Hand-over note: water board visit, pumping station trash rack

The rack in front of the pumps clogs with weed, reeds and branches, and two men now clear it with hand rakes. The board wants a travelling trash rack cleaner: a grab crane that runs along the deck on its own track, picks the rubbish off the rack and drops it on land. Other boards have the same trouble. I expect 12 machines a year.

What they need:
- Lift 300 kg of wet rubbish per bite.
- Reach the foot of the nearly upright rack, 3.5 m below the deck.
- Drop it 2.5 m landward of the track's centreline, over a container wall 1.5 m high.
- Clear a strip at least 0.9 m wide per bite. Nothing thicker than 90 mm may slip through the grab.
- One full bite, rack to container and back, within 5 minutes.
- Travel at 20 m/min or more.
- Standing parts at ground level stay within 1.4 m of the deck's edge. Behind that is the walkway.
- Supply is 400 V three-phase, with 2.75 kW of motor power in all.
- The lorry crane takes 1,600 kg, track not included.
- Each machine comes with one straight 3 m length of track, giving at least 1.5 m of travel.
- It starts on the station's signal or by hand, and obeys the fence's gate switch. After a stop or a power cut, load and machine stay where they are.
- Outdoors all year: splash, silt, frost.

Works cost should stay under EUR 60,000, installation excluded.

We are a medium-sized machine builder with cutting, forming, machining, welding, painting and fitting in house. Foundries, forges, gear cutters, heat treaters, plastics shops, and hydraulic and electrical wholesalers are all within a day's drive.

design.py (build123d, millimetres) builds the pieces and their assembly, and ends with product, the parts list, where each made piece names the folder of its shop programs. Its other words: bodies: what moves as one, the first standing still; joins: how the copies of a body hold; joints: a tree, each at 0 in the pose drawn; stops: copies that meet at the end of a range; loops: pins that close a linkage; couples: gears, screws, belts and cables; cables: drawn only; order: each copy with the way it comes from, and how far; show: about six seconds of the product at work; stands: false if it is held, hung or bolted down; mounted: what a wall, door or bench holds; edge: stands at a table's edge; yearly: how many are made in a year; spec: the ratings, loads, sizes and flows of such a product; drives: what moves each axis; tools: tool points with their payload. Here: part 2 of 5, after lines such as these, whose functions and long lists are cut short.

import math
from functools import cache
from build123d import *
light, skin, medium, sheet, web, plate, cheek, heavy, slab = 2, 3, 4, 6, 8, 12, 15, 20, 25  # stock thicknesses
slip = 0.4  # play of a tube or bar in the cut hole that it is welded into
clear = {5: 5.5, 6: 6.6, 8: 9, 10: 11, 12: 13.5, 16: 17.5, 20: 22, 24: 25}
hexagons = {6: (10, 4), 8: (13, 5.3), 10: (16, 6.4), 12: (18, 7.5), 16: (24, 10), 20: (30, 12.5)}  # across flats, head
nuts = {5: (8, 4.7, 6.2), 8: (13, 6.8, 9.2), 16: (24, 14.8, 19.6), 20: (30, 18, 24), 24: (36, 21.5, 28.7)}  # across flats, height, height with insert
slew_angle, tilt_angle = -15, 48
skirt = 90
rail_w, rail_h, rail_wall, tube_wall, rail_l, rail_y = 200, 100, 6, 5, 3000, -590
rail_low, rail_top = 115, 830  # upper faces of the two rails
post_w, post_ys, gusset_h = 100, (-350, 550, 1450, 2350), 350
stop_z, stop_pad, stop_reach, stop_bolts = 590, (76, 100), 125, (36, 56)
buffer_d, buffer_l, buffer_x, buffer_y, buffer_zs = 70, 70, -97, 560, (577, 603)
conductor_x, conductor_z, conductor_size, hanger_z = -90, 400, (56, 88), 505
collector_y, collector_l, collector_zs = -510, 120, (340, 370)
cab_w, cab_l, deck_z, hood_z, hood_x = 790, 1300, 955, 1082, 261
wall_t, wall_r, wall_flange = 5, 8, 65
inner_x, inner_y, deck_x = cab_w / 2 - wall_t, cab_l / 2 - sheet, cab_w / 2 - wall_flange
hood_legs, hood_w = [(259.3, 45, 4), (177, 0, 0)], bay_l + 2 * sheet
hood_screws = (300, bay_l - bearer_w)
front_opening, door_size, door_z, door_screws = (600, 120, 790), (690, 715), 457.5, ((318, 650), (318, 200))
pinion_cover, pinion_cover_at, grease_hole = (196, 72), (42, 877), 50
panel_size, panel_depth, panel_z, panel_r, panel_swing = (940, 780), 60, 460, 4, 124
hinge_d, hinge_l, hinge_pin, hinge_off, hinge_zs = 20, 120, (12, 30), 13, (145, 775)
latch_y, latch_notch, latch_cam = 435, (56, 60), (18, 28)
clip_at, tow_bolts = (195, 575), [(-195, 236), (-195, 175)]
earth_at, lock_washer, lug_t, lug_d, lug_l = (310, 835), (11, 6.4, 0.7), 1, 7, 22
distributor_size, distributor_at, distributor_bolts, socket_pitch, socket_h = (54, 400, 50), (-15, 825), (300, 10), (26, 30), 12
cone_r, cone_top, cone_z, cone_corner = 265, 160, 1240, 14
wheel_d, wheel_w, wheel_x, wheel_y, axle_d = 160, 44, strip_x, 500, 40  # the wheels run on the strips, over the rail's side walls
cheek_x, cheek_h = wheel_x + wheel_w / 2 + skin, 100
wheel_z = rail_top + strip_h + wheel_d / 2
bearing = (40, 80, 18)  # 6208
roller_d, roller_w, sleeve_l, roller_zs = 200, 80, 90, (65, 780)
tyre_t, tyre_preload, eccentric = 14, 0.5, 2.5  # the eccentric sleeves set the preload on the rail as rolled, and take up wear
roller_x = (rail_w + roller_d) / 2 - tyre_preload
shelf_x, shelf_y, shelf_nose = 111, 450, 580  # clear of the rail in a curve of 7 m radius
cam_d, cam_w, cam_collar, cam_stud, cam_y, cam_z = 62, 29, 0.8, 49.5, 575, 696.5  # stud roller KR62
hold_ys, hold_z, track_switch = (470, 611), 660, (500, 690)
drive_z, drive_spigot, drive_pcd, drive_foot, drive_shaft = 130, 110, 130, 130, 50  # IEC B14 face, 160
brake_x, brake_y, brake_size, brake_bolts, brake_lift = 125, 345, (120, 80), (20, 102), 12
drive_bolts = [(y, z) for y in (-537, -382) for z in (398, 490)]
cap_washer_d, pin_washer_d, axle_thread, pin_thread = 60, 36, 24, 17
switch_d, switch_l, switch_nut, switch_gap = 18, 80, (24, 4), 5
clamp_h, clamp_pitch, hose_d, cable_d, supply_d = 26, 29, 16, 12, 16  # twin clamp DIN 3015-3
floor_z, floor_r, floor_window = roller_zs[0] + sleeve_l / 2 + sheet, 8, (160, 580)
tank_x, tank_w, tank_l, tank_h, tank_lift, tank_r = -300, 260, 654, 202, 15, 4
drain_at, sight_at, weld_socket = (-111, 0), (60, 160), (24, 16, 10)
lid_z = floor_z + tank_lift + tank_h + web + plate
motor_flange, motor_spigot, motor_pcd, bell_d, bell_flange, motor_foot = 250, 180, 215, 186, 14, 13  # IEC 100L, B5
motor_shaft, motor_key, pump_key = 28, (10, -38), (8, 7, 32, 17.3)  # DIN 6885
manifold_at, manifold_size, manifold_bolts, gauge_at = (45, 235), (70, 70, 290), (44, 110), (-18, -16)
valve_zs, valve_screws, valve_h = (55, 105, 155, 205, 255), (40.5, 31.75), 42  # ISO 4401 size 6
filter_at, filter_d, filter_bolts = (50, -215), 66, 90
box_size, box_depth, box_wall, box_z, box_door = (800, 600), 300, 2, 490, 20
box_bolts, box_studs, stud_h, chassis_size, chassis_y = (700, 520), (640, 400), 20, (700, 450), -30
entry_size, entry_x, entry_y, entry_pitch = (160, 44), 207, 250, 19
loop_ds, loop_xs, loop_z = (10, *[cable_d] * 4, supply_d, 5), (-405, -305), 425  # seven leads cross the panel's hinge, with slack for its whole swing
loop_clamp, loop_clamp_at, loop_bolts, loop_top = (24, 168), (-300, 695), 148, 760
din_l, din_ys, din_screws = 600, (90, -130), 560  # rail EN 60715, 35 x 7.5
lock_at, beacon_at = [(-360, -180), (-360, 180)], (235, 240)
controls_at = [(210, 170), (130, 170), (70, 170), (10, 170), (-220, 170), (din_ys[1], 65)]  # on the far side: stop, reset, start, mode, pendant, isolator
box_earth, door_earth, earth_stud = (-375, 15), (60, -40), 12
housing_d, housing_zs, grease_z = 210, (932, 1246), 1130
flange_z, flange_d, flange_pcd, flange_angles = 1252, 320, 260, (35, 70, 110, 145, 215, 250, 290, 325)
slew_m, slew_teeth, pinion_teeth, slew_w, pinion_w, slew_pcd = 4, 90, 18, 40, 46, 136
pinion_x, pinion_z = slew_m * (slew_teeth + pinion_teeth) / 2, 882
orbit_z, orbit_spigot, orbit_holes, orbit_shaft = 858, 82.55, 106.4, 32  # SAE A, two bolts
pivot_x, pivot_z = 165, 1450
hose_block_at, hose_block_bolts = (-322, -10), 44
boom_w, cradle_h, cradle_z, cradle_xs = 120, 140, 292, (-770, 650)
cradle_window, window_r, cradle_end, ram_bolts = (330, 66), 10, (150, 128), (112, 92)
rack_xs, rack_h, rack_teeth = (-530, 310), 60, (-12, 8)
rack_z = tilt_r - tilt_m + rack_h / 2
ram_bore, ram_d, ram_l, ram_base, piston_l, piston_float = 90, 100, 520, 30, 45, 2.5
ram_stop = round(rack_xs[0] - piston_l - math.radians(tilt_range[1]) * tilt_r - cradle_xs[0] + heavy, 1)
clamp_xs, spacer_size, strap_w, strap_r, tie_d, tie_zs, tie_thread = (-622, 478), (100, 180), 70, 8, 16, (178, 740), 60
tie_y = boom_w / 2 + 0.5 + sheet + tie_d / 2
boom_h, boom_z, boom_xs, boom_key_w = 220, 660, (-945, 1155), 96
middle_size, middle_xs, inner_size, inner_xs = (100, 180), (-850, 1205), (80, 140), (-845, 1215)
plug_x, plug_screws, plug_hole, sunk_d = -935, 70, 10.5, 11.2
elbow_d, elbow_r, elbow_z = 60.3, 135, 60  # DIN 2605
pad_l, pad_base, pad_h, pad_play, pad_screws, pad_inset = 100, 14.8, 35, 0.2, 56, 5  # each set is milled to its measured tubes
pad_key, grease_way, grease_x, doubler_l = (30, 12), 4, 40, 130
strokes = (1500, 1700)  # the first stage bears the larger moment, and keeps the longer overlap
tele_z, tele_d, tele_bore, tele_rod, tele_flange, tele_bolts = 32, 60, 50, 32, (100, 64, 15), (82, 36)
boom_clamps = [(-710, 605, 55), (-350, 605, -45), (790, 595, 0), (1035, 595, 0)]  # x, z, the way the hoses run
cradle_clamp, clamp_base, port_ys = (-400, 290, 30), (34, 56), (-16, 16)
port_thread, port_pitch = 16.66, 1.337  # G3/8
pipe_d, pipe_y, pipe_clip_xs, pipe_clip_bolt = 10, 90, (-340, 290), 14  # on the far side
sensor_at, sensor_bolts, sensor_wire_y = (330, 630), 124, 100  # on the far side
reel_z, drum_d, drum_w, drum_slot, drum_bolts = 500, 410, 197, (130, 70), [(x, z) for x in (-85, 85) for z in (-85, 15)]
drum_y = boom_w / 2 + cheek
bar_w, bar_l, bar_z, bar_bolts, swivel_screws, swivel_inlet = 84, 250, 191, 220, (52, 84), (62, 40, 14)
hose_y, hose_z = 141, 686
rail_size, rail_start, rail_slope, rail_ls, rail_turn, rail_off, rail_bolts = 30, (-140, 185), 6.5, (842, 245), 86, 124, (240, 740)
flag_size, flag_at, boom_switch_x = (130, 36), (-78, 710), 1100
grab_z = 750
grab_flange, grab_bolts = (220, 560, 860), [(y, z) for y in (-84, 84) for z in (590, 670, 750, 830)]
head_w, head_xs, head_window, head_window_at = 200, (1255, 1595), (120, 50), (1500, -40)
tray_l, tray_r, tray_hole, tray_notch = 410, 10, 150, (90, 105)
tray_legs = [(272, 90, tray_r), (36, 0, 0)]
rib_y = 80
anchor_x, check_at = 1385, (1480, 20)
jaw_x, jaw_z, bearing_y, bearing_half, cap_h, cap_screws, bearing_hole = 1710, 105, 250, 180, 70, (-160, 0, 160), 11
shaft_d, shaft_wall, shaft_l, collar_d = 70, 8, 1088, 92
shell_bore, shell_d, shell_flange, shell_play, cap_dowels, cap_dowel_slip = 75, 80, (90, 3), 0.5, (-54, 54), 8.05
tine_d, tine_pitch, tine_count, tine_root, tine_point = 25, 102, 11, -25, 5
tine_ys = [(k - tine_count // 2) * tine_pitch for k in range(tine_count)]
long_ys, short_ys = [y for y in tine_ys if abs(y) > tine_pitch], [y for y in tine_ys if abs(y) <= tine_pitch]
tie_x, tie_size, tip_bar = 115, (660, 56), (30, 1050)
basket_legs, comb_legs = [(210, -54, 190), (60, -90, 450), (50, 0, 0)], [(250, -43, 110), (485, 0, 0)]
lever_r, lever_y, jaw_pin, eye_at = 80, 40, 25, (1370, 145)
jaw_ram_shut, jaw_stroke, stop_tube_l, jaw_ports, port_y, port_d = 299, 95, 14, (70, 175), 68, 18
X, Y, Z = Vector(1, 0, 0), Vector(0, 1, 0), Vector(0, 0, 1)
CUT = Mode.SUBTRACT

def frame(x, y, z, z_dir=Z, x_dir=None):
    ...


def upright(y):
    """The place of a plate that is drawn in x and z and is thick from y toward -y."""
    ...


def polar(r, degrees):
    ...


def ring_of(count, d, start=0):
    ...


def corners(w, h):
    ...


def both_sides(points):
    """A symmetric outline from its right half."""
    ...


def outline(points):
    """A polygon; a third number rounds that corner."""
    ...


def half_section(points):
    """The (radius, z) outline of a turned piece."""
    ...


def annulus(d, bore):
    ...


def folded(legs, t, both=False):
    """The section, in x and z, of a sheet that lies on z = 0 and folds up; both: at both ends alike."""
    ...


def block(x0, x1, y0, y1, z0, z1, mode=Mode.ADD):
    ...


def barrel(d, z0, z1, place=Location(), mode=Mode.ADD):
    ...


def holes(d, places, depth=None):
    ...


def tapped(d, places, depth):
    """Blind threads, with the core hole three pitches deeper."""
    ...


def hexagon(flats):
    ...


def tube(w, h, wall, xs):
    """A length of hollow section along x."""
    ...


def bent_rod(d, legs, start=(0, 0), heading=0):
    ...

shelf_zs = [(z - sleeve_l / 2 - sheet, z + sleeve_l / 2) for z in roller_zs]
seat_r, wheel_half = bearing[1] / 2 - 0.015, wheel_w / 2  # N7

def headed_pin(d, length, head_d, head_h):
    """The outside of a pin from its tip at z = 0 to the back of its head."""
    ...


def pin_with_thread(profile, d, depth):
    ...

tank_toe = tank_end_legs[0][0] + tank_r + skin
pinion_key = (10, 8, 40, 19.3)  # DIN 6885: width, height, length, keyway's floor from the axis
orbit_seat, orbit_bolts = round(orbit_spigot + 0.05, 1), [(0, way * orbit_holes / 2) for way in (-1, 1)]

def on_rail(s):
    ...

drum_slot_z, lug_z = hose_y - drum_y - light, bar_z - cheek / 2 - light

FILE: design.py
standoff_ls = (rail_off - drum_y, rail_off - boom_w / 2 - plate)


def make_short_standoff():
    with BuildPart() as part:
        extrude(annulus(20, 10), amount=standoff_ls[0])
    return part.part


def make_long_standoff():
    with BuildPart() as part:
        extrude(annulus(20, 10), amount=standoff_ls[1])
    return part.part


# ---------------------------------------------------------------- telescope
def pad_holes(x, h, along):
    """Places on the top and bottom of a tube of height h for the two screws of the pads whose middle is at x."""
    return [frame(x + way * pad_screws / 2 * along, way * pad_screws / 2 * (not along), up * h / 2, Z * up) for up in (1, -1) for way in (-1, 1)]


def mouth_screws(x, h):
    """Two screws hold each pad to the wall, and a screw plug between them takes its drag; the lower, loaded pad is greased."""
    middle = x - pad_l / 2
    with Locations(*pad_holes(middle, h, False)):
        CounterSinkHole(clear[5] / 2, sunk_d / 2, 2 * tube_wall, 90)
    holes(pad_key[0], [(middle, 0, up * h / 2) for up in (1, -1)], 2 * tube_wall)
    holes(grease_way, [(middle + grease_x, 0, -h / 2)], 2 * tube_wall)


def tail_screws(x, h):
    holes(5, pad_holes(x + pad_inset + pad_l / 2, h, True), 2 * tube_wall)


plug_bolts = [frame(plug_x + heavy / 2, way * boom_w / 2, z, Y * way) for way in (-1, 1) for z in (-plug_screws, plug_screws)]


def make_boom_tube():
    with BuildPart() as part:
        tube(boom_w, boom_h, tube_wall, boom_xs)
        mouth_screws(boom_xs[1], boom_h)
        holes(plug_hole, plug_bolts, 2 * tube_wall)
    return part.part


def make_mouth_doubler():
    """Under the boom's lower pad; flare welds along both corners lead the pad's load straight into the side walls."""
    with BuildPart() as part:
        with BuildSketch(), Locations(((pad_l - doubler_l) / 2, 0)):
            RectangleRounded(doubler_l, boom_w, 4)
        extrude(amount=plate)
        holes(pad_key[0] + 1, [(0, 0)])
        holes(12, [(0, way * pad_screws / 2) for way in (-1, 1)])
        holes(6, [(grease_x, 0)])
    return part.part


def make_mouth_collar():
    """It closes round the middle tube's mouth."""
    with BuildPart() as part:
        with BuildSketch():
            RectangleRounded(boom_w, boom_h, 2 * tube_wall)
            RectangleRounded(*(v + slip for v in middle_size), 2 * tube_wall, mode=CUT)
        extrude(amount=heavy)
        holes(6, [frame(0, -boom_h / 2, heavy / 2, -Y)], slab)
    return part.part


plug_size = (boom_w - 2 * tube_wall - slip, boom_h - 2 * tube_wall - slip)


def make_boom_plug():
    with BuildPart() as part:
        with BuildSketch():
            RectangleRounded(*plug_size, tube_wall + 1)
        extrude(amount=heavy)
        holes(clear[24], [(0, -tele_z)])
        holes(50, [(0, elbow_z)])
        tapped(10, [frame(way * plug_size[0] / 2, y, heavy / 2, X) for way in (-1, 1) for y in (-plug_screws, plug_screws)], 18)
    return part.part


def make_middle_tube():
    with BuildPart() as part:
        tube(*middle_size, tube_wall, middle_xs)
        mouth_screws(middle_xs[1], middle_size[1])
        tail_screws(middle_xs[0], middle_size[1])
    return part.part


tail_bolts = [(y, z + way * tele_z) for way in (-1, 1) for y, z in corners(*tele_bolts)]


def make_tail_plate():
    with BuildPart() as part:
        with BuildSketch():
            RectangleRounded(middle_size[0] + 4, middle_size[1] + 4, 10)
            SlotCenterToCenter(2 * tele_z, tele_d + 1, rotation=90, mode=CUT)
        extrude(amount=heavy)
        holes(8, tail_bolts)
    return part.part


def make_inner_tube():
    with BuildPart() as part:
        tube(*inner_size, tube_wall, inner_xs)
        tail_screws(inner_xs[0], inner_size[1])
    return part.part


def pad_widths(w):
    """Outside and channel of the pad that rides on a tube of this width."""
    return w + 2 * tube_wall - 2 * pad_play, w + 2 * pad_play


pad_chamfer, pad_sink, pad_sleeve, pad_pocket = tube_wall, (11, 8.8), 8.5, (pad_key[0] + 0.1, pad_key[1] - tube_wall + 0.5)


def slide_pad(w):
    """Its back lies on z = 0; at a mouth it is held by its pocket and threads, on a tail by its counterbores."""
    outside, channel = (v / 2 for v in pad_widths(w))
    extrude(Plane.YZ * outline(both_sides([(outside - pad_chamfer, 0), (outside, -pad_chamfer), (outside, -pad_h), (channel, -pad_h), (channel, -pad_base)])).face(), amount=pad_l / 2, both=True)
    holes(5, [(0, way * pad_screws / 2) for way in (-1, 1)])
    holes(pad_pocket[0], [(0, 0)], pad_pocket[1])
    holes(grease_way, [(grease_x, 0)])
    with Locations(*((way * pad_screws / 2, 0) for way in (-1, 1))):
        CounterBoreHole(pad_sleeve / 2, pad_sink[0] / 2, pad_sink[1])


def make_pad_sleeve():  # it takes the screw's preload off the plastic
    with BuildPart() as part:
        extrude(annulus(pad_sleeve, clear[5]), amount=pad_base - pad_sink[1])
    return part.part


def make_wide_pad():
    with BuildPart() as part:
        slide_pad(middle_size[0])
    return part.part


def make_narrow_pad():
    with BuildPart() as part:
        slide_pad(inner_size[0])
    return part.part


def flange_outline():
    w, low, high = grab_flange
    return outline(both_sides([(w / 2, low, 12), (w / 2, high, 12)]))


def make_boom_flange():
    """Its two ears guide the hoses of the reels."""
    with BuildPart() as part:
        with BuildSketch():
            add(flange_outline())
            with Locations((0, hose_z)):
                SlotCenterToCenter(2 * hose_y, 58)
        extrude(amount=heavy)
        holes(clear[16], grab_bolts)
        holes(clear[24], [(0, boom_z + tele_z)])
        holes(26, [(way * hose_y, hose_z) for way in (-1, 1)])
    return part.part


def make_switch_flag():
    with BuildPart() as part:
        block(-flag_size[0], 0, -flag_size[1] / 2, flag_size[1] / 2, 0, sheet)
    return part.part


switch_reach = -flag_at[0] + sheet / 2 - boom_w / 2


def make_switch_lug():
    with BuildPart() as part:
        extrude(outline(both_sides([(22, -22, 8), (22, switch_reach)])), amount=plate)
        holes(switch_d, [(0, 0)])
    return part.part


# ---------------------------------------------------------------- grab
def make_head_plate():
    with BuildPart() as part:
        extrude(flange_outline(), amount=heavy)
        holes(16, grab_bolts)
        with BuildSketch(), Locations((0, grab_z)):  # room for the push rod's nut
            RectangleRounded(boom_w, head_w - 4 * sheet, 30)
        extrude(amount=heavy, mode=CUT)
    return part.part


head_ports = [(eye_at[0] + x, port_y, way * head_w / 2) for way in (-1, 1) for x in jaw_ports]


def make_head_box():
    with BuildPart() as part:
        tube(head_w, head_w, sheet, head_xs)
        with BuildSketch(Plane.XZ), Locations(head_window_at):
            RectangleRounded(*head_window, window_r)
        extrude(amount=head_w, both=True, mode=CUT)
        holes(clear[10], [frame(check_at[0], -head_w / 2, check_at[1], -Y)], 2 * sheet)
        holes(port_d, head_ports, 2 * sheet)
    return part.part


def make_head_tray():
    with BuildPart() as part:
        extrude(folded(tray_legs, web, both=True), amount=tray_l / 2, both=True)
        with BuildSketch():
            RectangleRounded(tray_hole, tray_hole, 15)
            with Locations(*((0, way * tray_l / 2) for way in (-1, 1))):
                RectangleRounded(tray_notch[0], tray_l - 2 * tray_notch[1], 10)
        extrude(amount=web, mode=CUT)
        holes(clear[10], [(way * (bearing_y + heavy / 2), y) for way in (-1, 1) for y in cap_screws])
    return part.part


def make_head_cheek():
    with BuildPart() as part:
        extrude(outline([(1265, head_w / 2), (head_xs[1], head_w / 2), (head_xs[1], tray_l / 2), (1425, tray_l / 2, 30), (1345, 176, 30), (1265, head_w / 2 + 8)]), amount=web)
        holes(jaw_pin, [eye_at])
    return part.part


def make_head_gusset():
    with BuildPart() as part:
        extrude(outline([(1275, head_w / 2), (head_xs[1], head_w / 2), (head_xs[1], 238), (1275, head_w / 2 + 8)]), amount=web)
    return part.part


bearing_h = jaw_x - head_xs[1] - web
bearing_plate_points = both_sides([(bearing_half, -bearing_h), (bearing_half, 0)])
bearing_cap_points = both_sides([(bearing_half, 0), (bearing_half, 40), (bearing_half - 40, cap_h)])
jaw_seats = [(way * jaw_z, 0) for way in (-1, 1)]
plate_holes, cap_holes = ([(way * 40, y) for way in (-1, 1)] for y in (-25, 25))  # they hold it while it is bored


def make_bearing_plate():
    with BuildPart() as part:
        extrude(outline(bearing_plate_points), amount=heavy)
        holes(shell_d, jaw_seats)
        holes(clear[8], plate_holes)
        holes(bearing_hole, [frame(x, 0, heavy / 2, Y) for x in cap_screws])
        holes(8, [frame(x, 0, heavy / 2, Y) for x in cap_dowels], 14)
    return part.part


def make_bearing_cap():
    with BuildPart() as part:
        extrude(outline(bearing_cap_points), amount=heavy)
        holes(shell_d, jaw_seats)
        holes(clear[8], cap_holes)
        tapped(10, [frame(x, 0, heavy / 2, Y) for x in cap_screws], 20)
        holes(cap_dowel_slip, [frame(x, 0, heavy / 2, Y) for x in cap_dowels], 14)
    return part.part


plug_weld = 14


def make_jaw_shaft():
    """Drawn tube along y; the tines enter on +x and are plug-welded through the back."""
    with BuildPart() as part:
        extrude(Plane.XZ * annulus(shaft_d, shaft_d - 2 * shaft_wall).face(), amount=shaft_l / 2, both=True)
        for y in long_ys:
            barrel(tine_d + slip, 0, shaft_d, frame(0, y, 0, X), CUT)
            barrel(plug_weld, -shaft_d, 0, frame(0, y, 0, X), CUT)
    return part.part


def make_shaft_plug():
    with BuildPart() as part:
        barrel(shaft_d - 4, 0, sheet)
        holes(10, [(0, -18)])  # drain
    return part.part


sleeve_r, journal_l = (shell_bore - shell_play) / 2, heavy + 2 * shell_flange[1] + 2
collar_outside = [(sleeve_r - 0.5, -journal_l), (sleeve_r, 0.5 - journal_l), (sleeve_r, 0), (collar_d / 2, 0), (collar_d / 2, sheet)]
collar_bore = [((shaft_d + slip) / 2 + r, z) for r, z in ((0.5, -journal_l), (0, 0.5 - journal_l), (0, sheet))]


def make_shaft_collar():
    """Its stainless sleeve is the journal; only its flange is welded to the shaft, so that it can be cut free."""
    with BuildPart() as part:
        revolve(half_section([*collar_outside, *reversed(collar_bore)]), Axis.Z)
    return part.part


def make_jaw_lever():
    big, small = 52, 26
    slant = math.degrees(math.acos((big - small) / lever_r))
    with BuildPart() as part:
        with BuildSketch():
            Circle(big)
            with Locations((lever_r, 0)):
                Circle(small)
            (x0, y0), (x1, y1) = polar(big, slant), polar(small, slant)
            Polygon((x0, -y0), (lever_r + x1, -y1), (lever_r + x1, y1), (x0, y0), align=None)
        extrude(amount=plate)
        holes(shaft_d + slip, [(0, 0)])
        holes(jaw_pin, [(lever_r, 0)])
    return part.part


def make_tine_tie():
    with BuildPart() as part:
        with BuildSketch():
            RectangleRounded(*tie_size, 10)
        extrude(amount=plate)
        holes(tine_d + slip, [(y, 0) for y in tine_ys if abs(y) < tie_size[0] / 2])
    return part.part


def make_tip_bar():
    with BuildPart() as part:
        block(-tip_bar[0] / 2, tip_bar[0] / 2, -tip_bar[1] / 2, tip_bar[1] / 2, 0, web)
    return part.part


def from_root(legs, start):
    """A tine's line, begun so far from the shaft's axis."""
    return [(legs[0][0] - start, *legs[0][1:]), *legs[1:]]


def tine(legs, start):
    bent_rod(tine_d, from_root(legs, start), (start, 0))
    chamfer([e for f in faces().filter_by(GeomType.PLANE) for e in f.edges()], tine_point)


short_root = tie_x - tine_point


def make_basket_tine():
    with BuildPart() as part:
        tine(basket_legs, tine_root)
    return part.part


def make_short_basket_tine():
    with BuildPart() as part:
        tine(basket_legs, short_root)
    return part.part


def make_comb_tine():
    with BuildPart() as part:
        tine(comb_legs, tine_root)
    return part.part


def make_short_comb_tine():
    with BuildPart() as part:
        tine(comb_legs, short_root)
    return part.part


eye_pin_profile, lever_pin_profile = headed_pin(jaw_pin, 2 * (rib_y + web), 35, 6), headed_pin(jaw_pin, 2 * (lever_y + plate), 35, 6)


def make_eye_pin():
    with BuildPart() as part:
        pin_with_thread(eye_pin_profile, 8, pin_thread)
    return part.part


def make_lever_pin():
    with BuildPart() as part:
        pin_with_thread(lever_pin_profile, 8, pin_thread)
    return part.part


def make_hose_anchor():
    with BuildPart() as part:
        extrude(outline([(head_w / 2, -16), (hose_y + 22, -16, 8), (hose_y + 22, 22, 8), (head_w / 2, 30)]), amount=plate)
        holes(16, [(hose_y, 0)])
    return part.part


# ---------------------------------------------------------------- bought parts
@cache
def make_bolt(d, length):
    """ISO 4017."""
    with BuildPart() as part:
        extrude(hexagon(hexagons[d][0]), amount=hexagons[d][1])
        barrel(d, -length, 0)
    return part.part


@cache
def make_cap_screw(d, length):
    """ISO 4762."""
    with BuildPart() as part:
        barrel({5: 8.5, 6: 10, 8: 13, 10: 16, 12: 18}[d], 0, d)
        barrel(d, -length, 0)
        extrude(Pos(0, 0, d) * hexagon(round(0.8 * d)), amount=-0.55 * d, mode=CUT)
    return part.part


@cache
def make_button_screw(d, length):
    """ISO 7380."""
    with BuildPart() as part:
        revolve(half_section([(0, -length), (d / 2, -length), *((r * d, z * d) for r, z in ((0.5, 0), (0.875, 0), (0.875, 0.09), (0.79, 0.22), (0.36, 0.55), (0, 0.55)))]), Axis.Z)
        extrude(Pos(0, 0, 0.55 * d) * hexagon(round(0.64 * d)), amount=-0.33 * d, mode=CUT)
    return part.part


def make_sunk_screw():
    """ISO 10642 M5 x 16."""
    with BuildPart() as part:
        revolve(half_section([(0, -16), (2.5, -16), (2.5, 2.5 - sunk_d / 2), (sunk_d / 2, 0), (0, 0)]), Axis.Z)
        extrude(hexagon(3), amount=-2.3, mode=CUT)
    return part.part


@cache
def make_nut(d, flats, h):
    with BuildPart() as part:
        extrude(hexagon(flats), amount=h)
        holes(d, [(0, 0)])
    return part.part


@cache
def make_lock_nut(d):
    """ISO 7040."""
    flats, h, top = nuts[d]
    with BuildPart() as part:
        extrude(hexagon(flats), amount=h)
        revolve(half_section([(0, h), (0.47 * flats, h), (0.47 * flats, top - 0.08 * flats), (0.4 * flats, top), (0, top)]), Axis.Z)
        holes(d, [(0, 0)])
    return part.part


def make_screw_plug():
    """DIN 906."""
    with BuildPart() as part:
        barrel(pad_key[0], -pad_key[1], 0)
        extrude(hexagon(17), amount=-6, mode=CUT)
    return part.part


tail_washer = (10, 5.3, 1)  # ISO 7089 M5


def make_tail_washer():
    with BuildPart() as part:
        extrude(annulus(*tail_washer[:2]), amount=tail_washer[2])
    return part.part


def make_lock_washer():
    with BuildPart() as part:
        extrude(annulus(*lock_washer[:2]), amount=lock_washer[2])
    return part.part


def make_earth_lug():
    """DIN 46234, its crimp barrel toward -x."""
    with BuildPart() as part:
        barrel(lock_washer[0], 0, lug_t)
        block(-lug_l, 0, -2, 2, 0, lug_t)
        barrel(lug_d, -lug_l, 10 - lug_l, frame(0, 0, lug_d / 2, X))
        holes(lock_washer[1], [(0, 0)])
    return part.part


def make_round(d, z0, z1):
    with BuildPart() as part:
        barrel(d, z0, z1)
    return part.part


def make_key(w, h, length):
    """DIN 6885, its length along z, its height along x."""
    with BuildPart() as part:
        with BuildSketch(Plane.YZ):
            SlotOverall(length, w, rotation=90)
        extrude(amount=h)
    return part.part


def keyseat(w, length, floor, z):
    with BuildSketch(Plane.YZ.offset(floor)) as seat, Locations((0, z)):
        SlotOverall(length, w, rotation=90)
    extrude(seat.sketch, amount=20, mode=CUT)


def make_bearing_inner():
    with BuildPart() as part:
        revolve(half_section([(20, 0), (26, 0), (26, 5), (30, 5), (30, 13), (26, 13), (26, 18), (20, 18)]), Axis.Z)
    return part.part


def make_bearing_outer():
    with BuildPart() as part:
        revolve(half_section([(26.1, 0), (40, 0), (40, 18), (26.1, 18), (26.1, 13.1), (30.1, 13.1), (30.1, 4.9), (26.1, 4.9)]), Axis.Z)
    return part.part


def both_faces(top):
    revolve(half_section([*top, *((r, -z) for r, z in reversed(top))]), Axis.Z)


def wheel_centre(bore):
    half = roller_w / 2
    both_faces([(bore / 2, half), (40, half), (44, half - 30), (74, half - 30), (78, half), (roller_d / 2 - tyre_t, half)])


def make_tyre():
    r, half = roller_d / 2, roller_w / 2
    with BuildPart() as part:
        both_faces([(r - tyre_t, half), (r - 4, half), (r, half - 4)])
    return part.part


def make_side_roller():
    with BuildPart() as part:
        wheel_centre(35.1)
        barrel(44.1, -20.1, 20.1, mode=CUT)
    return part.part


def make_roller_sleeve():
    """It is turned by its hexagon until the tyre bears, and then clamped between the shelves."""
    with BuildPart() as part:
        barrel(35, -sleeve_l / 2, sleeve_l / 2)
        barrel(44, -20, 20)
        extrude(Pos(0, 0, sleeve_l / 2) * hexagon(41), amount=(roller_w - sleeve_l) / 2 + 0.5)
        holes(20.2, [(0, eccentric)])
    return part.part


drive_key, drive_keyseat = (14, 9, 70, 28.8), drive_shaft / 2 - 5.5  # DIN 6885


def make_drive_wheel():
    with BuildPart() as part:
        wheel_centre(drive_shaft)
        block(0, drive_key[3], -drive_key[0] / 2, drive_key[0] / 2, -roller_w, roller_w, CUT)
    return part.part


def make_cam_stud():
    """Its shoulder is on z = 0."""
    top = cam_w + 2 * cam_collar
    with BuildPart() as part:
        barrel(24, -cam_stud, 0)
        barrel(44, 0, cam_collar - 0.1)
        barrel(34, 0, top)
        barrel(44, top - 4.8, top)
    return part.part


def make_cam_ring():
    with BuildPart() as part:
        extrude(annulus(cam_d, 34.1), amount=cam_w)
        barrel(44.2, cam_w - 4.1, cam_w, mode=CUT)
    return part.part


drive_pads = [(drive_foot, y + wheel_y, z - drive_z) for y, z in drive_bolts]


def make_gearmotor():
    """Planetary brake gearmotor, upright on its output face."""
    with BuildPart() as part:
        revolve(half_section([(0, -4), (54.95, -4), (54.95, 0), (80, 0), (80, 14), (62, 20), (62, 44), (82, 50), (82, 120), (64, 126), (64, 160),
                              (78, 166), (78, 340), (83, 340), (83, 410), (68, 420), (0, 420)]), Axis.Z)
        block(50, drive_foot, drive_pads[0][1] - 20, drive_pads[-1][1] + 20, drive_pads[0][2] - 20, drive_pads[-1][2] + 20)
        block(-45, 45, -122, -60, 190, 290)  # terminal box
        barrel(60.1, -4, 40, mode=CUT)
        barrel(70.2, 15.9, 40.1, mode=CUT)
        holes(8, ring_of(4, drive_pcd, 45), 15)
        holes(12, [frame(*p, X) for p in drive_pads], 24)
    return part.part


hub_top = roller_zs[0] + roller_w / 2 - drive_z


def make_gearmotor_shaft():
    with BuildPart() as part:
        barrel(drive_shaft - 0.02, hub_top - roller_w + 0.5, hub_top)
        barrel(60, hub_top, 16)
        barrel(70, 16, 40)
        keyseat(drive_key[0], drive_key[2], drive_keyseat, hub_top - roller_w / 2)
        holes(12, [(0, 0, hub_top - roller_w + 0.5)], 26)
    return part.part


brake_holes = [frame(x, 0, way * sleeve_l / 2, Z * way) for way in (-1, 1) for x in brake_bolts]


def make_rail_brake():
    """Its disc springs press the shoe toward -x; oil lifts it."""
    along = frame(0, 0, 0, X)
    with BuildPart() as part:
        block(0, brake_size[0], -brake_size[1] / 2, brake_size[1] / 2, -sleeve_l / 2, sleeve_l / 2)
        barrel(50.1, 0, 50, along, CUT)
        barrel(64.2, 50, 70 + brake_lift, along, CUT)
        holes(12, brake_holes, 18)
    return part.part


def make_brake_shoe():
    along, face = frame(0, 0, 0, X), rail_w / 2 - brake_x
    with BuildPart() as part:
        block(face, face + plate, -35, 35, -35, 35)
        barrel(50, face, 70, along)
        barrel(64, 55, 70, along)
    return part.part


hanger_places = [frame(-post_w / 2 - sheet - conductor_x, y, hanger_z - conductor_z, -X) for y in post_ys]
feed_y = rail_y + rail_l + 35


def make_conductor_rail():  # its copper strips are not drawn
    """Along y with its slot downward; it has a hanger for each post, and the feed box on its far end."""
    (w, h), end = conductor_size, rail_y + rail_l
    with BuildPart() as part:
        block(-w / 2, w / 2, rail_y, end, 0, h)
        block(-w / 2 - 6, w / 2 + 6, end, 2 * feed_y - end, -6, h + 6)
        for x, y, z in (place.position for place in hanger_places):
            block(x, x + sheet, y - 20, y + 20, h / 2, z + 15)
            block(0, x, y - 20, y + 20, h / 2, h)
        block(4 - w / 2, w / 2 - 4, rail_y + 4, end, 4, h - 4, CUT)
        block(-6, 6, rail_y + 4, end, 0, 4, CUT)
        holes(clear[8], hanger_places, 2 * sheet)
    return part.part


tow_y = web - inner_y - collector_y
collector_holes, gland_place = [frame(0, tow_y, z - conductor_z, -Y) for z in collector_zs], frame(-22, 0, -42, -X)


def make_collector():
    """The trolley in the rail, the terminal box under it, and the towing link, which yields sideways."""
    half = collector_l / 2
    with BuildPart() as part:
        block(-23, 23, -half, half, 4, 70)
        block(-4, 4, -half, half, -8, 4)
        block(-22, 22, -half, half, -75, -8)
        block(-15, 15, tow_y, -half, -72, -18)
        holes(8, collector_holes, 14)
        holes(25, [gland_place], 14)
    return part.part


def hinge_half(up):
    """A knuckle with its welding edge toward +x."""
    revolve(half_section([(0, 0), (hinge_d / 2, 0), (hinge_d / 2, up * hinge_l / 2, 8), (0, up * hinge_l / 2)]), Axis.Z)
    block(0, hinge_off, -4, 4, 0, up * (hinge_l / 2 - 8))


def make_hinge_pin():
    with BuildPart() as part:
        hinge_half(-1)
        barrel(hinge_pin[0] - 0.2, 0, hinge_pin[1])
    return part.part


def make_hinge_socket():
    with BuildPart() as part:
        hinge_half(1)
        barrel(hinge_pin[0], 0, hinge_pin[1] + 2, mode=CUT)
    return part.part


def make_latch_housing():
    """The panel's outside lies on z = 0."""
    with BuildPart() as part:
        barrel(switch_d, -8, skin)
        barrel(26, skin, 45)
        barrel(16.2, 19.9, 26.1, mode=CUT)
        holes(12.1, [(0, 0)])
    return part.part


def make_latch_cam():
    (w, reach), behind = latch_cam, panel_depth + wall_t
    with BuildPart() as part:
        block(-4, 4, -4, 4, -18, -8)  # square for the key
        barrel(12, -8, behind)
        barrel(16, 20, 26)
        block(-w / 2, w / 2, -reach, w / 2, behind, behind + medium)
    return part.part


sockets = [(row * socket_pitch[0] + 14, distributor_size[1] / 2 - 15 - k * socket_pitch[1]) for row in (0, 1) for k in range(11)]
trunk_sockets = [(distributor_size[0] / 2, 18 + 32 * k - distributor_size[1] / 2) for k in (1, 0)]
distributor_holes = [frame(0, way * distributor_bolts[0] / 2, distributor_bolts[1], -X) for way in (-1, 1)]


def make_distributor():
    """Its back lies on x = 0, and its keyed sockets face down."""
    depth, length, h = distributor_size
    with BuildPart() as part:
        block(0, depth, -length / 2, length / 2, 0, h)
        for d, places in ((14, sockets), (25, trunk_sockets)):
            with BuildSketch(), Locations(*places):
                Circle(d / 2)
            extrude(amount=-socket_h)
        holes(6, distributor_holes, 14)
    return part.part


def make_buffer():
    with BuildPart() as part:
        revolve(half_section([(0, -18), (6, -18), (6, 0), (buffer_d / 2, 0), (buffer_d / 2, buffer_l - 6, 3), (buffer_d / 2 - 5, buffer_l), (0, buffer_l)]), Axis.Z)
    return part.part


def make_proximity_switch():
    """Its sensing face is on z = 0."""
    with BuildPart() as part:
        barrel(switch_d, 0, switch_l - 10)
        barrel(12, 0, switch_l)
    return part.part


def make_twin_clamp(d):
    with BuildPart() as part:
        block(-15, 15, -26.5, 26.5, 0, clamp_h)
        holes(d + 0.4, [frame(0, way * clamp_pitch / 2, clamp_h / 2, X) for way in (-1, 1)])
        holes(clear[8], [(0, 0)])
    return part.part


def make_loop_clamp():
    with BuildPart() as part:
        with BuildSketch():
            RectangleRounded(*loop_clamp, 3)
        extrude(amount=clamp_h)
        for k, d in enumerate(loop_ds):
            holes(d + 0.4, [frame(0, (3 - k) * entry_pitch, clamp_h / 2, X)])
        holes(clear[8], [(0, way * loop_bolts / 2) for way in (-1, 1)])
    return part.part


pipe_lift = pipe_y - boom_w / 2 - plate


def make_pipe_clip():
    with BuildPart() as part:
        block(-15, 15, -pipe_clip_bolt - 12, 12, 0, clamp_h)
        holes(pipe_d + 0.4, [frame(0, -pipe_clip_bolt, pipe_lift, X)])
        holes(clear[8], [(0, 0)])
    return part.part


pipe_rise = pipe_y - cradle_end[1] / 2


def make_pipe_elbow():
    """ISO 8434-1, 10L; the pipe leaves along x."""
    with BuildPart() as part:
        barrel(port_thread, -10, 0)
        extrude(hexagon(22), amount=10)
        block(-10, 10, -10, 10, 10, pipe_rise + 10)
        extrude(frame(10, 0, pipe_rise, X) * hexagon(19), amount=22)
    return part.part


def make_boom_sensor():
    """Draw-wire drum with a pendulum inside; the wire leaves along y."""
    with BuildPart() as part:
        with BuildSketch():
            SlotCenterToCenter(sensor_bolts, 30)
        extrude(amount=sheet)
        barrel(100, 0, 54)
        barrel(14, 0, 60, frame(0, 0, sensor_wire_y - boom_w / 2 - plate, Y))
        holes(clear[8], [(way * sensor_bolts / 2, 0) for way in (-1, 1)])
    return part.part


def make_orbit_motor():
    """Hangs under its flange on z = 0."""
    with BuildPart() as part:
        with BuildSketch():
            Circle(48)
            SlotCenterToCenter(orbit_holes, 28, rotation=90)
        extrude(amount=-14)
        barrel(orbit_spigot - 0.05, 0, 6)
        barrel(78, -60, -14)
        barrel(96, -185, -60)
        block(30, 75, -35, 35, -120, -40)  # port block with the cross-port relief and holding valves
        barrel(40.1, -40, 6, mode=CUT)
        barrel(50.2, -40.1, -19.9, mode=CUT)
        holes(clear[12], orbit_bolts, 15)
    return part.part


orbit_step, orbit_keyseat = pinion_z - orbit_z, orbit_shaft / 2 - 5


def make_orbit_shaft():
    with BuildPart() as part:
        barrel(50, -40, -20)
        barrel(40, -20, orbit_step)
        barrel(orbit_shaft - 0.02, orbit_step, orbit_step + pinion_w - 0.5)
        keyseat(pinion_key[0], pinion_key[2], orbit_keyseat, orbit_step + pinion_w / 2)
        holes(8, [(0, 0, orbit_step + pinion_w - 0.5)], 18)
    return part.part


def make_slew_seal():
    """V-ring, drawn free: it is stretched on the housing, and its lip is pressed 1.5 by the flange."""
    h, r = flange_z - cone_z + 1.5, housing_d / 2 - 2.5
    with BuildPart() as part:
        revolve(half_section([(r, 0), (r + 11, 0), (r + 11, 4), (r + 8, 5), (r + 16, h), (r + 11, h), (r, 5)]), Axis.Z)
    return part.part


def make_pump():
    """Bell housing and gear pump, hanging from the flange on z = 0."""
    with BuildPart() as part:
        revolve(half_section([(0, -100), (55, -100), (bell_d / 2, 0), (motor_flange / 2, 0), (motor_flange / 2, bell_flange), (motor_spigot / 2, bell_flange),
                              (motor_spigot / 2, 4), (46, -90), (0, -90)]), Axis.Z)
        block(-42, 42, -50, 50, -185, -100)
        barrel(18.1, -160, -90, mode=CUT)
        barrel(40.2, -150.1, -119.9, mode=CUT)
        barrel(27, -205, -185)  # suction strainer
        holes(clear[12], ring_of(4, motor_pcd, 45))
    return part.part


def make_pump_shaft():
    """The pump's driving gear, its shaft and the coupling."""
    with BuildPart() as part:
        barrel(40, -150, -120)
        barrel(18, -158, -86)
        barrel(56, -86, 0)
        barrel(motor_shaft, -50, 0, mode=CUT)
        block(0, pump_key[3], -pump_key[0] / 2 - 0.03, pump_key[0] / 2 + 0.03, -50, 0, CUT)
    return part.part


def make_motor_rotor():
    with BuildPart() as part:
        barrel(motor_shaft - 0.02, -60, 0)
        barrel(30, 0, 230)
        barrel(90, 50, 190)
        keyseat(pump_key[0], pump_key[2], motor_key[0], motor_key[1])
    return part.part


def make_pump_motor():
    with BuildPart() as part:
        revolve(half_section([(0, -4), (motor_spigot / 2 - 0.05, -4), (motor_spigot / 2 - 0.05, 0), (motor_flange / 2, 0), (motor_flange / 2, motor_foot),
                              (78, motor_foot), (78, 240), (92, 240), (92, 300), (80, 312), (80, 322), (94, 322), (94, 326), (0, 336)]), Axis.Z)
        with BuildSketch(Plane.XY.offset(45)), PolarLocations(82, 20):
            Rectangle(18, 5)
        extrude(amount=195)  # fins
        block(-50, 50, -135, -70, 110, 210)  # terminal box
        barrel(30.1, -4, 231, mode=CUT)
        barrel(90.6, 49.8, 190.2, mode=CUT)
        holes(clear[12], ring_of(4, motor_pcd, 45), motor_foot + 1)
    return part.part


valve_holes = [(-manifold_size[0] / 2, y, z + dz) for z in valve_zs for y, dz in corners(*valve_screws)]

def make_manifold():
    w, d, h = manifold_size
    with BuildPart() as part:
        block(-w / 2, w / 2, -d / 2, d / 2, 0, h)
        block(-w / 2, w / 2, -manifold_bolts[1] / 2 - 12, manifold_bolts[1] / 2 + 12, 0, plate)
        barrel(28, h, h + 50, Pos(12, 16, 0))  # relief valve
        holes(clear[8], corners(*manifold_bolts), 2 * plate)
        holes(5, [frame(*p, X) for p in valve_holes], 12)
        holes(12, [(*gauge_at, h), frame(w / 2, 0, valve_zs[-1], X)], 14)
    return part.part


def make_valve():
    """Its ported face is on z = 0, its coils along x."""
    with BuildPart() as part:
        block(-35, 35, -23, 23, 0, valve_h)
        barrel(40, -98, 98, frame(0, 0, valve_h / 2 + 1, X))
        for way in (-1, 1):
            block(way * 45, way * 73, -14, 14, valve_h - 8, valve_h + 28)  # plug
        holes(clear[5], corners(*valve_screws))
    return part.part


def make_filter():
    with BuildPart() as part:
        with BuildSketch():
            Circle(39)
            SlotCenterToCenter(filter_bolts, 24, rotation=90)
        extrude(amount=10)
        barrel(filter_d, -150, 62)
        holes(clear[8], [(0, way * filter_bolts / 2) for way in (-1, 1)])
    return part.part


def make_screw_in(d, length, flats, body_d, body_h, stem=0):
    """A fitting with a thread below z = 0, a hexagon and a round body above; stem: a probe below the thread."""
    with BuildPart() as part:
        barrel(d, -length, 0)
        extrude(hexagon(flats), amount=10)
        barrel(body_d, 10, 10 + body_h)
        if stem:
            barrel(0.6 * d, -stem, -length)
    return part.part


def make_weld_socket():
    with BuildPart() as part:
        extrude(annulus(*weld_socket[:2]), amount=weld_socket[2])
    return part.part


def make_gauge():
    with BuildPart() as part:
        barrel(12, -12, 0)
        extrude(hexagon(14), amount=24)
        barrel(63, -14, 14, frame(0, 0, 52, X))
    return part.part


def make_hose_block():
    """The shoulder's hoses change here from the slew's loop to the tilt's."""
    with BuildPart() as part:
        block(-30, 30, -35, 35, 0, 45)
        holes(clear[8], [(0, way * hose_block_bolts / 2) for way in (-1, 1)])
    return part.part


check_ports = [*(Pos(x, y, 45) for x in (-18, 18) for y in (-10, 20)), *(frame(x, 35, 24, Y) for x in (-4, 24))]


def make_check_valve():
    with BuildPart() as part:
        block(-35, 35, -25, 35, 0, 45)
        for y in (-10, 20):
            barrel(22, -60, 60, frame(0, y, 18, X))  # each cylinder's check and relief cartridge
        holes(10, [(0, 0)], 18)
        holes(port_thread, check_ports, 10)
    return part.part


ram_ears = [(x + cradle_z - rack_z, y) for x, y in corners(*ram_bolts)]
hose_ports = [frame(cradle_z - rack_z - cradle_end[0] / 2, y, -ram_base / 2, -X) for y in port_ys]
pipe_ports = [frame(0, way * cradle_end[1] / 2, -ram_base / 2, Y * way, Z) for way in (-1, 1)]
valve_cavity = frame(0, 0, -ram_base - sheet, -Z)


def tilt_barrel(ports):
    """Open at its far end, where the rack enters; the piston bottoms on the boss in its base."""
    with BuildSketch() as base, Locations((cradle_z - rack_z, 0)):
        RectangleRounded(*cradle_end, 12)
    extrude(base.sketch, amount=-ram_base)
    extrude(annulus(ram_d, ram_bore), amount=ram_l)
    barrel(50, -ram_base - sheet, ram_stop)
    holes(clear[12], ram_ears)
    holes(port_thread, ports, 12)


def make_tilt_barrel():
    """The upper one, which lifts: the holding valve sits in its base, so that no hose or pipe bears the load."""
    with BuildPart() as part:
        tilt_barrel([*hose_ports, pipe_ports[0]])
        holes(20, [valve_cavity], 40)
    return part.part


def make_lower_barrel():
    with BuildPart() as part:
        tilt_barrel(pipe_ports[1:])
    return part.part


def make_tilt_piston():
    """It butts on the rack's end and floats sideways on its stud, so that it follows its own barrel."""
    with BuildPart() as part:
        barrel(ram_bore - 0.1, 0, piston_l)
        barrel(26 + 2 * piston_float, 0, 15, mode=CUT)
        barrel(44 + 2 * piston_float, 15, 25.5, mode=CUT)
    return part.part


def make_piston_stud():
    with BuildPart() as part:
        barrel(20, -28, 0)
        barrel(26, 0, 15)
        barrel(44, 15, 25)
    return part.part


tele_piston, tele_gland = 50, 35
feed_l, push_l = (stroke + tele_piston + 2 * tele_gland for stroke in strokes)
tele_x = middle_xs[0] - heavy


def tele_barrel(length, rod_end):
    """Flange behind z = 0, barrel before it; the rod leaves through the flange (-1) or at the far end (1)."""
    w, h, t = tele_flange
    block(-w / 2, w / 2, -h / 2, h / 2, -t, 0)
    barrel(tele_d, 0, length)
    barrel(tele_bore, tele_gland, length - tele_gland, mode=CUT)
    barrel(tele_rod + 0.1, length / 2, length / 2 + rod_end * length, mode=CUT)
    holes(clear[8], corners(*tele_bolts))


def make_feed_barrel():
    with BuildPart() as part:
        tele_barrel(feed_l, -1)
    return part.part


def make_push_barrel():
    with BuildPart() as part:
        tele_barrel(push_l, 1)
    return part.part


feed_end, push_end, stud_l = plug_x + heavy - tele_x, inner_xs[1] - tele_x, 52


def make_feed_rod():
    """Hollow: it brings the oil of both cylinders in from the top of the boom."""
    with BuildPart() as part:
        barrel(tele_bore - 0.1, feed_l - tele_gland - tele_piston, feed_l - tele_gland)
        barrel(tele_rod, feed_end, feed_l - tele_gland)
        barrel(24, feed_end - stud_l, feed_end)
    return part.part


def make_push_rod():
    with BuildPart() as part:
        barrel(tele_bore - 0.1, tele_gland, tele_gland + tele_piston)
        barrel(tele_rod, tele_gland, push_end)
        barrel(24, push_end, push_end + stud_l)
    return part.part


def make_elbow():
    with BuildPart() as part:
        revolve(Pos(0, elbow_r, 0) * annulus(elbow_d, elbow_d - 5.8).face(), Axis.X, 90)
    return part.part


spindle_l = bar_z - light


def make_reel_spindle():
    """Stands on z = 0, with the swivel at its outer end."""
    with BuildPart() as part:
        barrel(20, 1 - light - cheek, 0)
        barrel(40, 0, spindle_l)
        barrel(60, 50, 80)
        block(-34, 34, -50, 50, spindle_l - plate, spindle_l)
        x, length, below = swivel_inlet
        barrel(16, 0, x, frame(0, 0, spindle_l - below, X))
        barrel(20, -12, length, frame(x, 0, spindle_l - below, -Y))  # inlet
        holes(5, [(x, y, spindle_l) for x, y in corners(*swivel_screws)], plate)
    return part.part


def make_reel_spool():
    mid = drum_slot_z
    with BuildPart() as part:
        revolve(half_section([(20.1, mid - 45), (197, mid - 45), (197, mid - 42), (hose_z - reel_z - hose_d / 2, mid - 42), (hose_z - reel_z - hose_d / 2, mid + 42), (197, mid + 42), (197, mid + 45),
                              (130, mid + 45), (130, mid + 85, 10), (20.1, mid + 85), (20.1, 80.1), (30.1, 80.1), (30.1, 49.9), (20.1, 49.9)]), Axis.Z)
    return part.part


def make_jaw_barrel():
    """Its eye is on the y axis, its rod leaves along x."""
    along = frame(0, 0, 0, X)
    with BuildPart() as part:
        barrel(44, 1 - rib_y, rib_y - 1, frame(0, 0, 0, Y))
        barrel(60, 24, 222, along)
        barrel(36, 0, 24, along)
        for x in jaw_ports:
            barrel(20, 0, 38, frame(x, 0, 0, Y))  # port
        barrel(50, 60, 90 + jaw_stroke, along, CUT)
        barrel(30.1, 90, 222, along, CUT)
        holes(jaw_pin + 0.05, [frame(0, 0, 0, Y)])
    return part.part


def make_jaw_rod():
    along = frame(0, 0, 0, X)
    with BuildPart() as part:
        barrel(44, 1 - lever_y, lever_y - 1, frame(0, 0, 0, Y))
        barrel(30, 60 - jaw_ram_shut, 0, along)
        barrel(49.9, 60 - jaw_ram_shut, 90 - jaw_ram_shut, along)
        holes(jaw_pin + 0.05, [frame(0, 0, 0, Y)])
    return part.part


def make_stop_tube():
    """In the comb's cylinder it ends the stroke just before the tines of the two jaws would meet."""
    with BuildPart() as part:
        extrude(annulus(42, 30.2), amount=stop_tube_l)
    return part.part


def make_half_shell():
    r, (flange, t) = shell_bore / 2, shell_flange
    top = [(r, heavy / 2 + t), (flange / 2, heavy / 2 + t), (flange / 2, heavy / 2 + 0.1), (shell_d / 2, heavy / 2 + 0.1)]
    with BuildPart() as part:
        revolve(half_section([*top, *((x, -z) for x, z in reversed(top))]), Axis.Z, 180)
    return part.part


def make_grommet():
    """It lines a hole in a wall whose middle is on z = 0."""
    with BuildPart() as part:
        both_faces([(5.2, sheet / 2 + 2), (10.5, sheet / 2 + 2), (10.5, sheet / 2), (port_d / 2, sheet / 2)])
    return part.part


def make_slot_lining(slot, t):
    """It lines a slot in a wall whose middle is on z = 0."""
    with BuildPart() as part:
        with BuildSketch():
            SlotOverall(slot[0] + 8, slot[1] + 8, rotation=90)
            SlotOverall(slot[0] - 6, slot[1] - 6, rotation=90, mode=CUT)
        extrude(amount=t / 2 + 2, both=True)
        with BuildSketch():
            SlotOverall(slot[0] + 12, slot[1] + 12, rotation=90)
            SlotOverall(*slot, rotation=90, mode=CUT)
        extrude(amount=t / 2, both=True, mode=CUT)
    return part.part


def make_long_nipple():
    with BuildPart() as part:
        barrel(6, -8, 0)
        barrel(10, 0, 100)
        extrude(Pos(0, 0, 100) * hexagon(11), amount=6)
        barrel(6.5, 106, 114)
    return part.part


def make_hose_union():
    with BuildPart() as part:
        extrude(hexagon(22), amount=22)
        barrel(16, -plate - 14, 0)
        barrel(20, 22, 55)
        holes(8, [(0, 0)])
    return part.part


stud_places = [(x, y + chassis_y) for x, y in corners(*box_studs)]
beacon_place = frame(box_size[0] / 2, *beacon_at, X)
control_places = [frame(-box_size[0] / 2, *at, -X, Y) for at in controls_at]
isolator_x, isolator_w = -240, 54


def make_enclosure():
    """Its back lies on z = 0."""
    w, h = (v / 2 for v in box_size)
    with BuildPart() as part:
        with BuildSketch():
            RectangleRounded(*box_size, 4)
        extrude(amount=box_depth)
        block(box_wall - w, w - box_wall, box_wall - h, h - box_wall, box_wall, box_depth - sheet, CUT)
        block(24 - w, w - 24, 12 - h, h - 12, box_wall, box_depth, CUT)
        for x, y in stud_places:
            barrel(18, 0, stud_h, Pos(x, y, 0))
        barrel(8, 0, earth_stud, Pos(*box_earth))
        for place in (beacon_place, *control_places):
            barrel(34, -10, 0, place)
        holes(8, [(x, y, stud_h) for x, y in stud_places], 14)
        holes(20, [beacon_place], 12)
        holes(22, control_places, 12)
        holes(clear[8], corners(*box_bolts), 2 * box_wall)
        with BuildSketch(), Locations((entry_x, entry_y)):
            SlotOverall(*entry_size)
        extrude(amount=box_wall, mode=CUT)
    return part.part


def make_enclosure_door():  # its concealed hinges and the cams of its two locks are not drawn
    w, h = (v / 2 for v in box_size)
    with BuildPart() as part:
        with BuildSketch():
            RectangleRounded(*box_size, 4)
        extrude(amount=box_door)
        chamfer(faces().sort_by(Axis.Z)[-1].edges(), 1.5)
        block(box_wall - w, w - box_wall, box_wall - h, h - box_wall, 0, box_door - box_wall, CUT)
        for x, y in lock_at:
            barrel(28, 2, box_door + 5, Pos(x, y, 0))
            block(x - 3, x + 3, y - 14, y + 14, box_door, box_door + 22)
        barrel(8, box_door - earth_stud, box_door, Pos(*door_earth))
    return part.part


def make_beacon():
    with BuildPart() as part:
        revolve(half_section([(0, -12), (10, -12), (10, 0), (48, 0), (48, 30), (43, 30), (43, 105, 38), (0, 105)]), Axis.Z)
    return part.part


operator_body = [(0, -55), (10.5, -55), (10.5, -14), (11, -14), (11, 0), (15, 0), (15, 12)]  # IEC 60947-5-1, 22 mm


def make_stop_button():
    with BuildPart() as part:
        revolve(half_section([*operator_body, (9, 12), (9, 20), (20, 20), (20, 32, 8), (0, 32)]), Axis.Z)
    return part.part


def make_push_button():
    with BuildPart() as part:
        revolve(half_section([*operator_body, (11, 12), (11, 15, 1), (0, 15)]), Axis.Z)
    return part.part


def make_mode_switch():
    with BuildPart() as part:
        revolve(half_section([*operator_body, (0, 12)]), Axis.Z)
        block(-11, 11, -1, 1, 12, 38)  # key
    return part.part


def make_isolator_handle():
    with BuildPart() as part:
        barrel(8, isolator_w / 2 - isolator_x - box_size[0] / 2, 0)
        barrel(22, -14, 0)
        barrel(64, 0, 12)
        block(-30, 30, -7, 7, 12, 34)
    return part.part


def make_gland():
    with BuildPart() as part:
        barrel(25, -12, 0)
        extrude(hexagon(30), amount=22)
        holes(supply_d, [(0, 0)])
    return part.part


def make_din_rail():
    with BuildPart() as part:
        extrude(Plane.YZ * outline(both_sides([(13.5, 0), (13.5, 6.5), (17.5, 6.5), (17.5, 7.5), (12.5, 7.5), (12.5, 1)])).face(), amount=din_l / 2, both=True)
        holes(clear[5], [(way * din_screws / 2, 0) for way in (-1, 1)])
    return part.part


def make_module(w, h, depth):
    """Switchgear that snaps on the rail, whose lips lie under z = 0."""
    with BuildPart() as part:
        extrude(Plane.YZ * outline(both_sides([(17.5, 0), (17.5, -1), (17, -1), (18, -4), (h / 2, -4), (h / 2, 0.7 * depth), (h / 4, 0.7 * depth), (h / 4, depth)])).face(), amount=w / 2, both=True)
    return part.part


# ---------------------------------------------------------------- places
CAB = Pos(0, 0, skirt)
HEAD = CAB * Rot(0, 0, slew_angle)
PIVOT = HEAD * Pos(pivot_x, 0, pivot_z)
BOOM = PIVOT * Rot(0, tilt_angle, 0)
AXIS, GRAB = BOOM * Pos(0, 0, boom_z), BOOM * Pos(0, 0, grab_z)
DRIVE, ORBIT = CAB * Pos(roller_x, -wheel_y, drive_z), CAB * Pos(pinion_x, 0, orbit_z)
PINION = ORBIT * Rot(0, 0, 180 / pinion_teeth)
LID = CAB * Pos(tank_x, 0, lid_z)
MANIFOLD = LID * Pos(*manifold_at)
PANEL, BOX = CAB * frame(-cab_w / 2 - panel_depth, 0, panel_z, X, Y), CAB * frame(-cab_w / 2 - panel_depth, 0, box_z, -X, -Y)
LATCH, DISTRIBUTOR = PANEL * Pos(latch_y, 0), CAB * Pos(-inner_x, *distributor_at)
BRAKE, CONDUCTOR = CAB * Pos(brake_x, brake_y, roller_zs[0]), CAB * Pos(conductor_x, 0, conductor_z)
COLLECTOR = CONDUCTOR * Pos(0, collector_y)
HOSE_BLOCK = PIVOT * upright(-heavy / 2) * Pos(*hose_block_at)
SENSOR = BOOM * frame(sensor_at[0], boom_w / 2 + plate, sensor_at[1], Y, Z)
RAIL = BOOM * upright(-rail_off - rail_size / 2) * Pos(*rail_start) * Rot(0, 0, rail_slope)
FLIP = Rot(180, 0, 0)
WAYS = (-1, 1)


def spread(place, points, z=0, turn=Location()):
    return [place * Pos(x, y, z) * turn for x, y in points]


def each(places, *inner):
    return [place * step for place in places for step in inner]


def quadrant(sx, sy, z, t):
    """A shelf drawn for the far front corner, turned or laid over into any corner."""
    return CAB * frame(0, 0, z + t * (sx != sy), Z * sx * sy, X * sx)


ends = [CAB, CAB * Rot(0, 0, 180)]  # near, far
quarters = [(1, -1), (1, 1), (-1, -1), (-1, 1)]
idlers = [(sx, sy, level) for level in (0, 1) for sx, sy in quarters][1:]
hood_y = cab_l / 2 - hood_w / 2

foot_places = [Pos(0, y, 0) for y in post_ys]
gusset_places = [CAB * Pos(0, y, rail_low) * upright(face) for y in post_ys for face in (-post_w / 2, post_w / 2 + web)]
stop_faces = (post_ys[1] - post_w / 2, post_ys[3] + post_w / 2)
stop_pads, stop_places = ([CAB * Pos(0, 0, stop_z) * upright(y + heavy * (0.5 + way * out)) for y, way in zip(stop_faces, WAYS)] for out in (0.5, 1.5))
wall_places = each(ends, frame(cab_w / 2, 0, 0, -X, Z))
earth_place = wall_places[1] * Pos(*earth_at[::-1]) * FLIP
cheek_places = each(ends, *(frame(x, -wheel_y, wheel_z, -X, -Y) for x in (-cheek_x, cheek_x + plate)))
bearer_places = each(ends, *(Pos(0, -hood_y - way * hood_screws[1] / 2, hood_z - plate) * Rot(0, 0, 90) for way in WAYS))
shelf_places = [quadrant(sx, sy, z, sheet) for sx, sy, level in idlers for z in shelf_zs[level]]
hold_places = [CAB * frame(sx * (shelf_x + cheek / 2) - sy * cheek / 2, 0, 0, X * sy, Y * sy) for sx, sy in quarters]
bracket_places = [CAB * frame(0, sy * (hold_ys[1] + cheek / 2) + sx * cheek / 2, 0, -Y * sx, X * sx) for sx, sy in quarters]
cam_places = [CAB * frame(sx * (shelf_x - plate), sy * cam_y, cam_z, -X * sx) for sx, sy in quarters]
roller_places = [CAB * Pos(sx * roller_x, sy * wheel_y, roller_zs[level]) * Rot(0, 180 * (1 - level), 90 - 90 * sy) for sx, sy, level in idlers]
axles = [CAB * frame(0, way * wheel_y, wheel_z, X) for way in WAYS]
wheel_places = each(axles, *(Pos(0, 0, way * wheel_x) for way in WAYS))
bearing_places = each(wheel_places, Pos(0, 0, -wheel_half), Pos(0, 0, wheel_half - bearing[2]))
axle_places = each(axles, Pos(0, 0, cheek_x + plate))
drive_bolt_places = [CAB * frame(cab_w / 2, y, z, X) for y, z in drive_bolts]
cap_washer_places = [*axle_places, DRIVE * frame(0, 0, hub_top - roller_w, -Z), *drive_bolt_places]
scraper_places = each(ends, upright(plate - inner_y), frame(0, -inner_y, 0, Y, -X))
LOOP = CAB * frame(loop_xs[1] + clamp_h / 2, *loop_clamp_at, -X, Z)
clip_place = CAB * frame(clip_at[0], -inner_y, clip_at[1], Y, Z)
hinge_places = [CAB * Pos(-cab_w / 2 - hinge_off, -panel_size[0] / 2 - hinge_off, z) for z in hinge_zs]
buffer_places = [CAB * frame(buffer_x, buffer_y + way * heavy / 2, z, Y * way) for way, z in zip(WAYS, buffer_zs)]
cover_places = each(ends, frame(0, -hood_y, hood_z + light, -Z, X))
door_place, pinion_cover_place = (CAB * frame(cab_w / 2, y, z, X, Y) for y, z in ((0, door_z), pinion_cover_at))
tank_place = CAB * Pos(tank_x, 0, floor_z + tank_lift)
tank_end_places = [CAB * frame(tank_x, way * (tank_l / 2 + tank_toe), floor_z, Z, -Y * way) for way in WAYS]
valve_places = [MANIFOLD * frame(-manifold_size[0] / 2, 0, z, -X, Y) for z in valve_zs]
din_places = [BOX * Pos(0, y, stud_h + light) for y in din_ys]
hub_places = [BOOM * frame(0, way * drum_y, 0, Y * way, X) for way in WAYS]
ram_places = [BOOM * frame(x + way * heavy, 0, rack_z, -X * way, Z) for x, way in zip(cradle_xs, WAYS)]
piston_places = [BOOM * frame(x, 0, rack_z, X * way) for x, way in zip(rack_xs, WAYS)]
tie_places = [BOOM * Pos(x, way * tie_y, 0) for x in clamp_xs for way in WAYS]
reel_places = [BOOM * frame(0, way * drum_y, reel_z, Y * way, -X * way) for way in WAYS]
lug_places = each(reel_places, *(Rot(0, 0, a) * Pos(0, 0, bar_z - cheek) for a in (0, 180)))
clamp_bases = [BOOM * upright(-boom_w / 2) * Pos(x, z) * Rot(0, 0, a) for x, z, a in (*boom_clamps, cradle_clamp, (*on_rail(rail_bolts[1]), rail_slope))]
side_clamps = each(clamp_bases[:-1], Pos(0, 0, plate))
pipe_clips = [BOOM * frame(x, boom_w / 2 + plate, rack_z + pipe_clip_bolt, Y, -X) for x in pipe_clip_xs]
sensor_feet = [SENSOR * Pos(way * sensor_bolts / 2, 0) for way in WAYS]
rail_clamp = RAIL * Pos(rail_bolts[0], 0, rail_size / 2)
tele_places = [AXIS * frame(tele_x, 0, way * tele_z, X, Y) for way in WAYS]
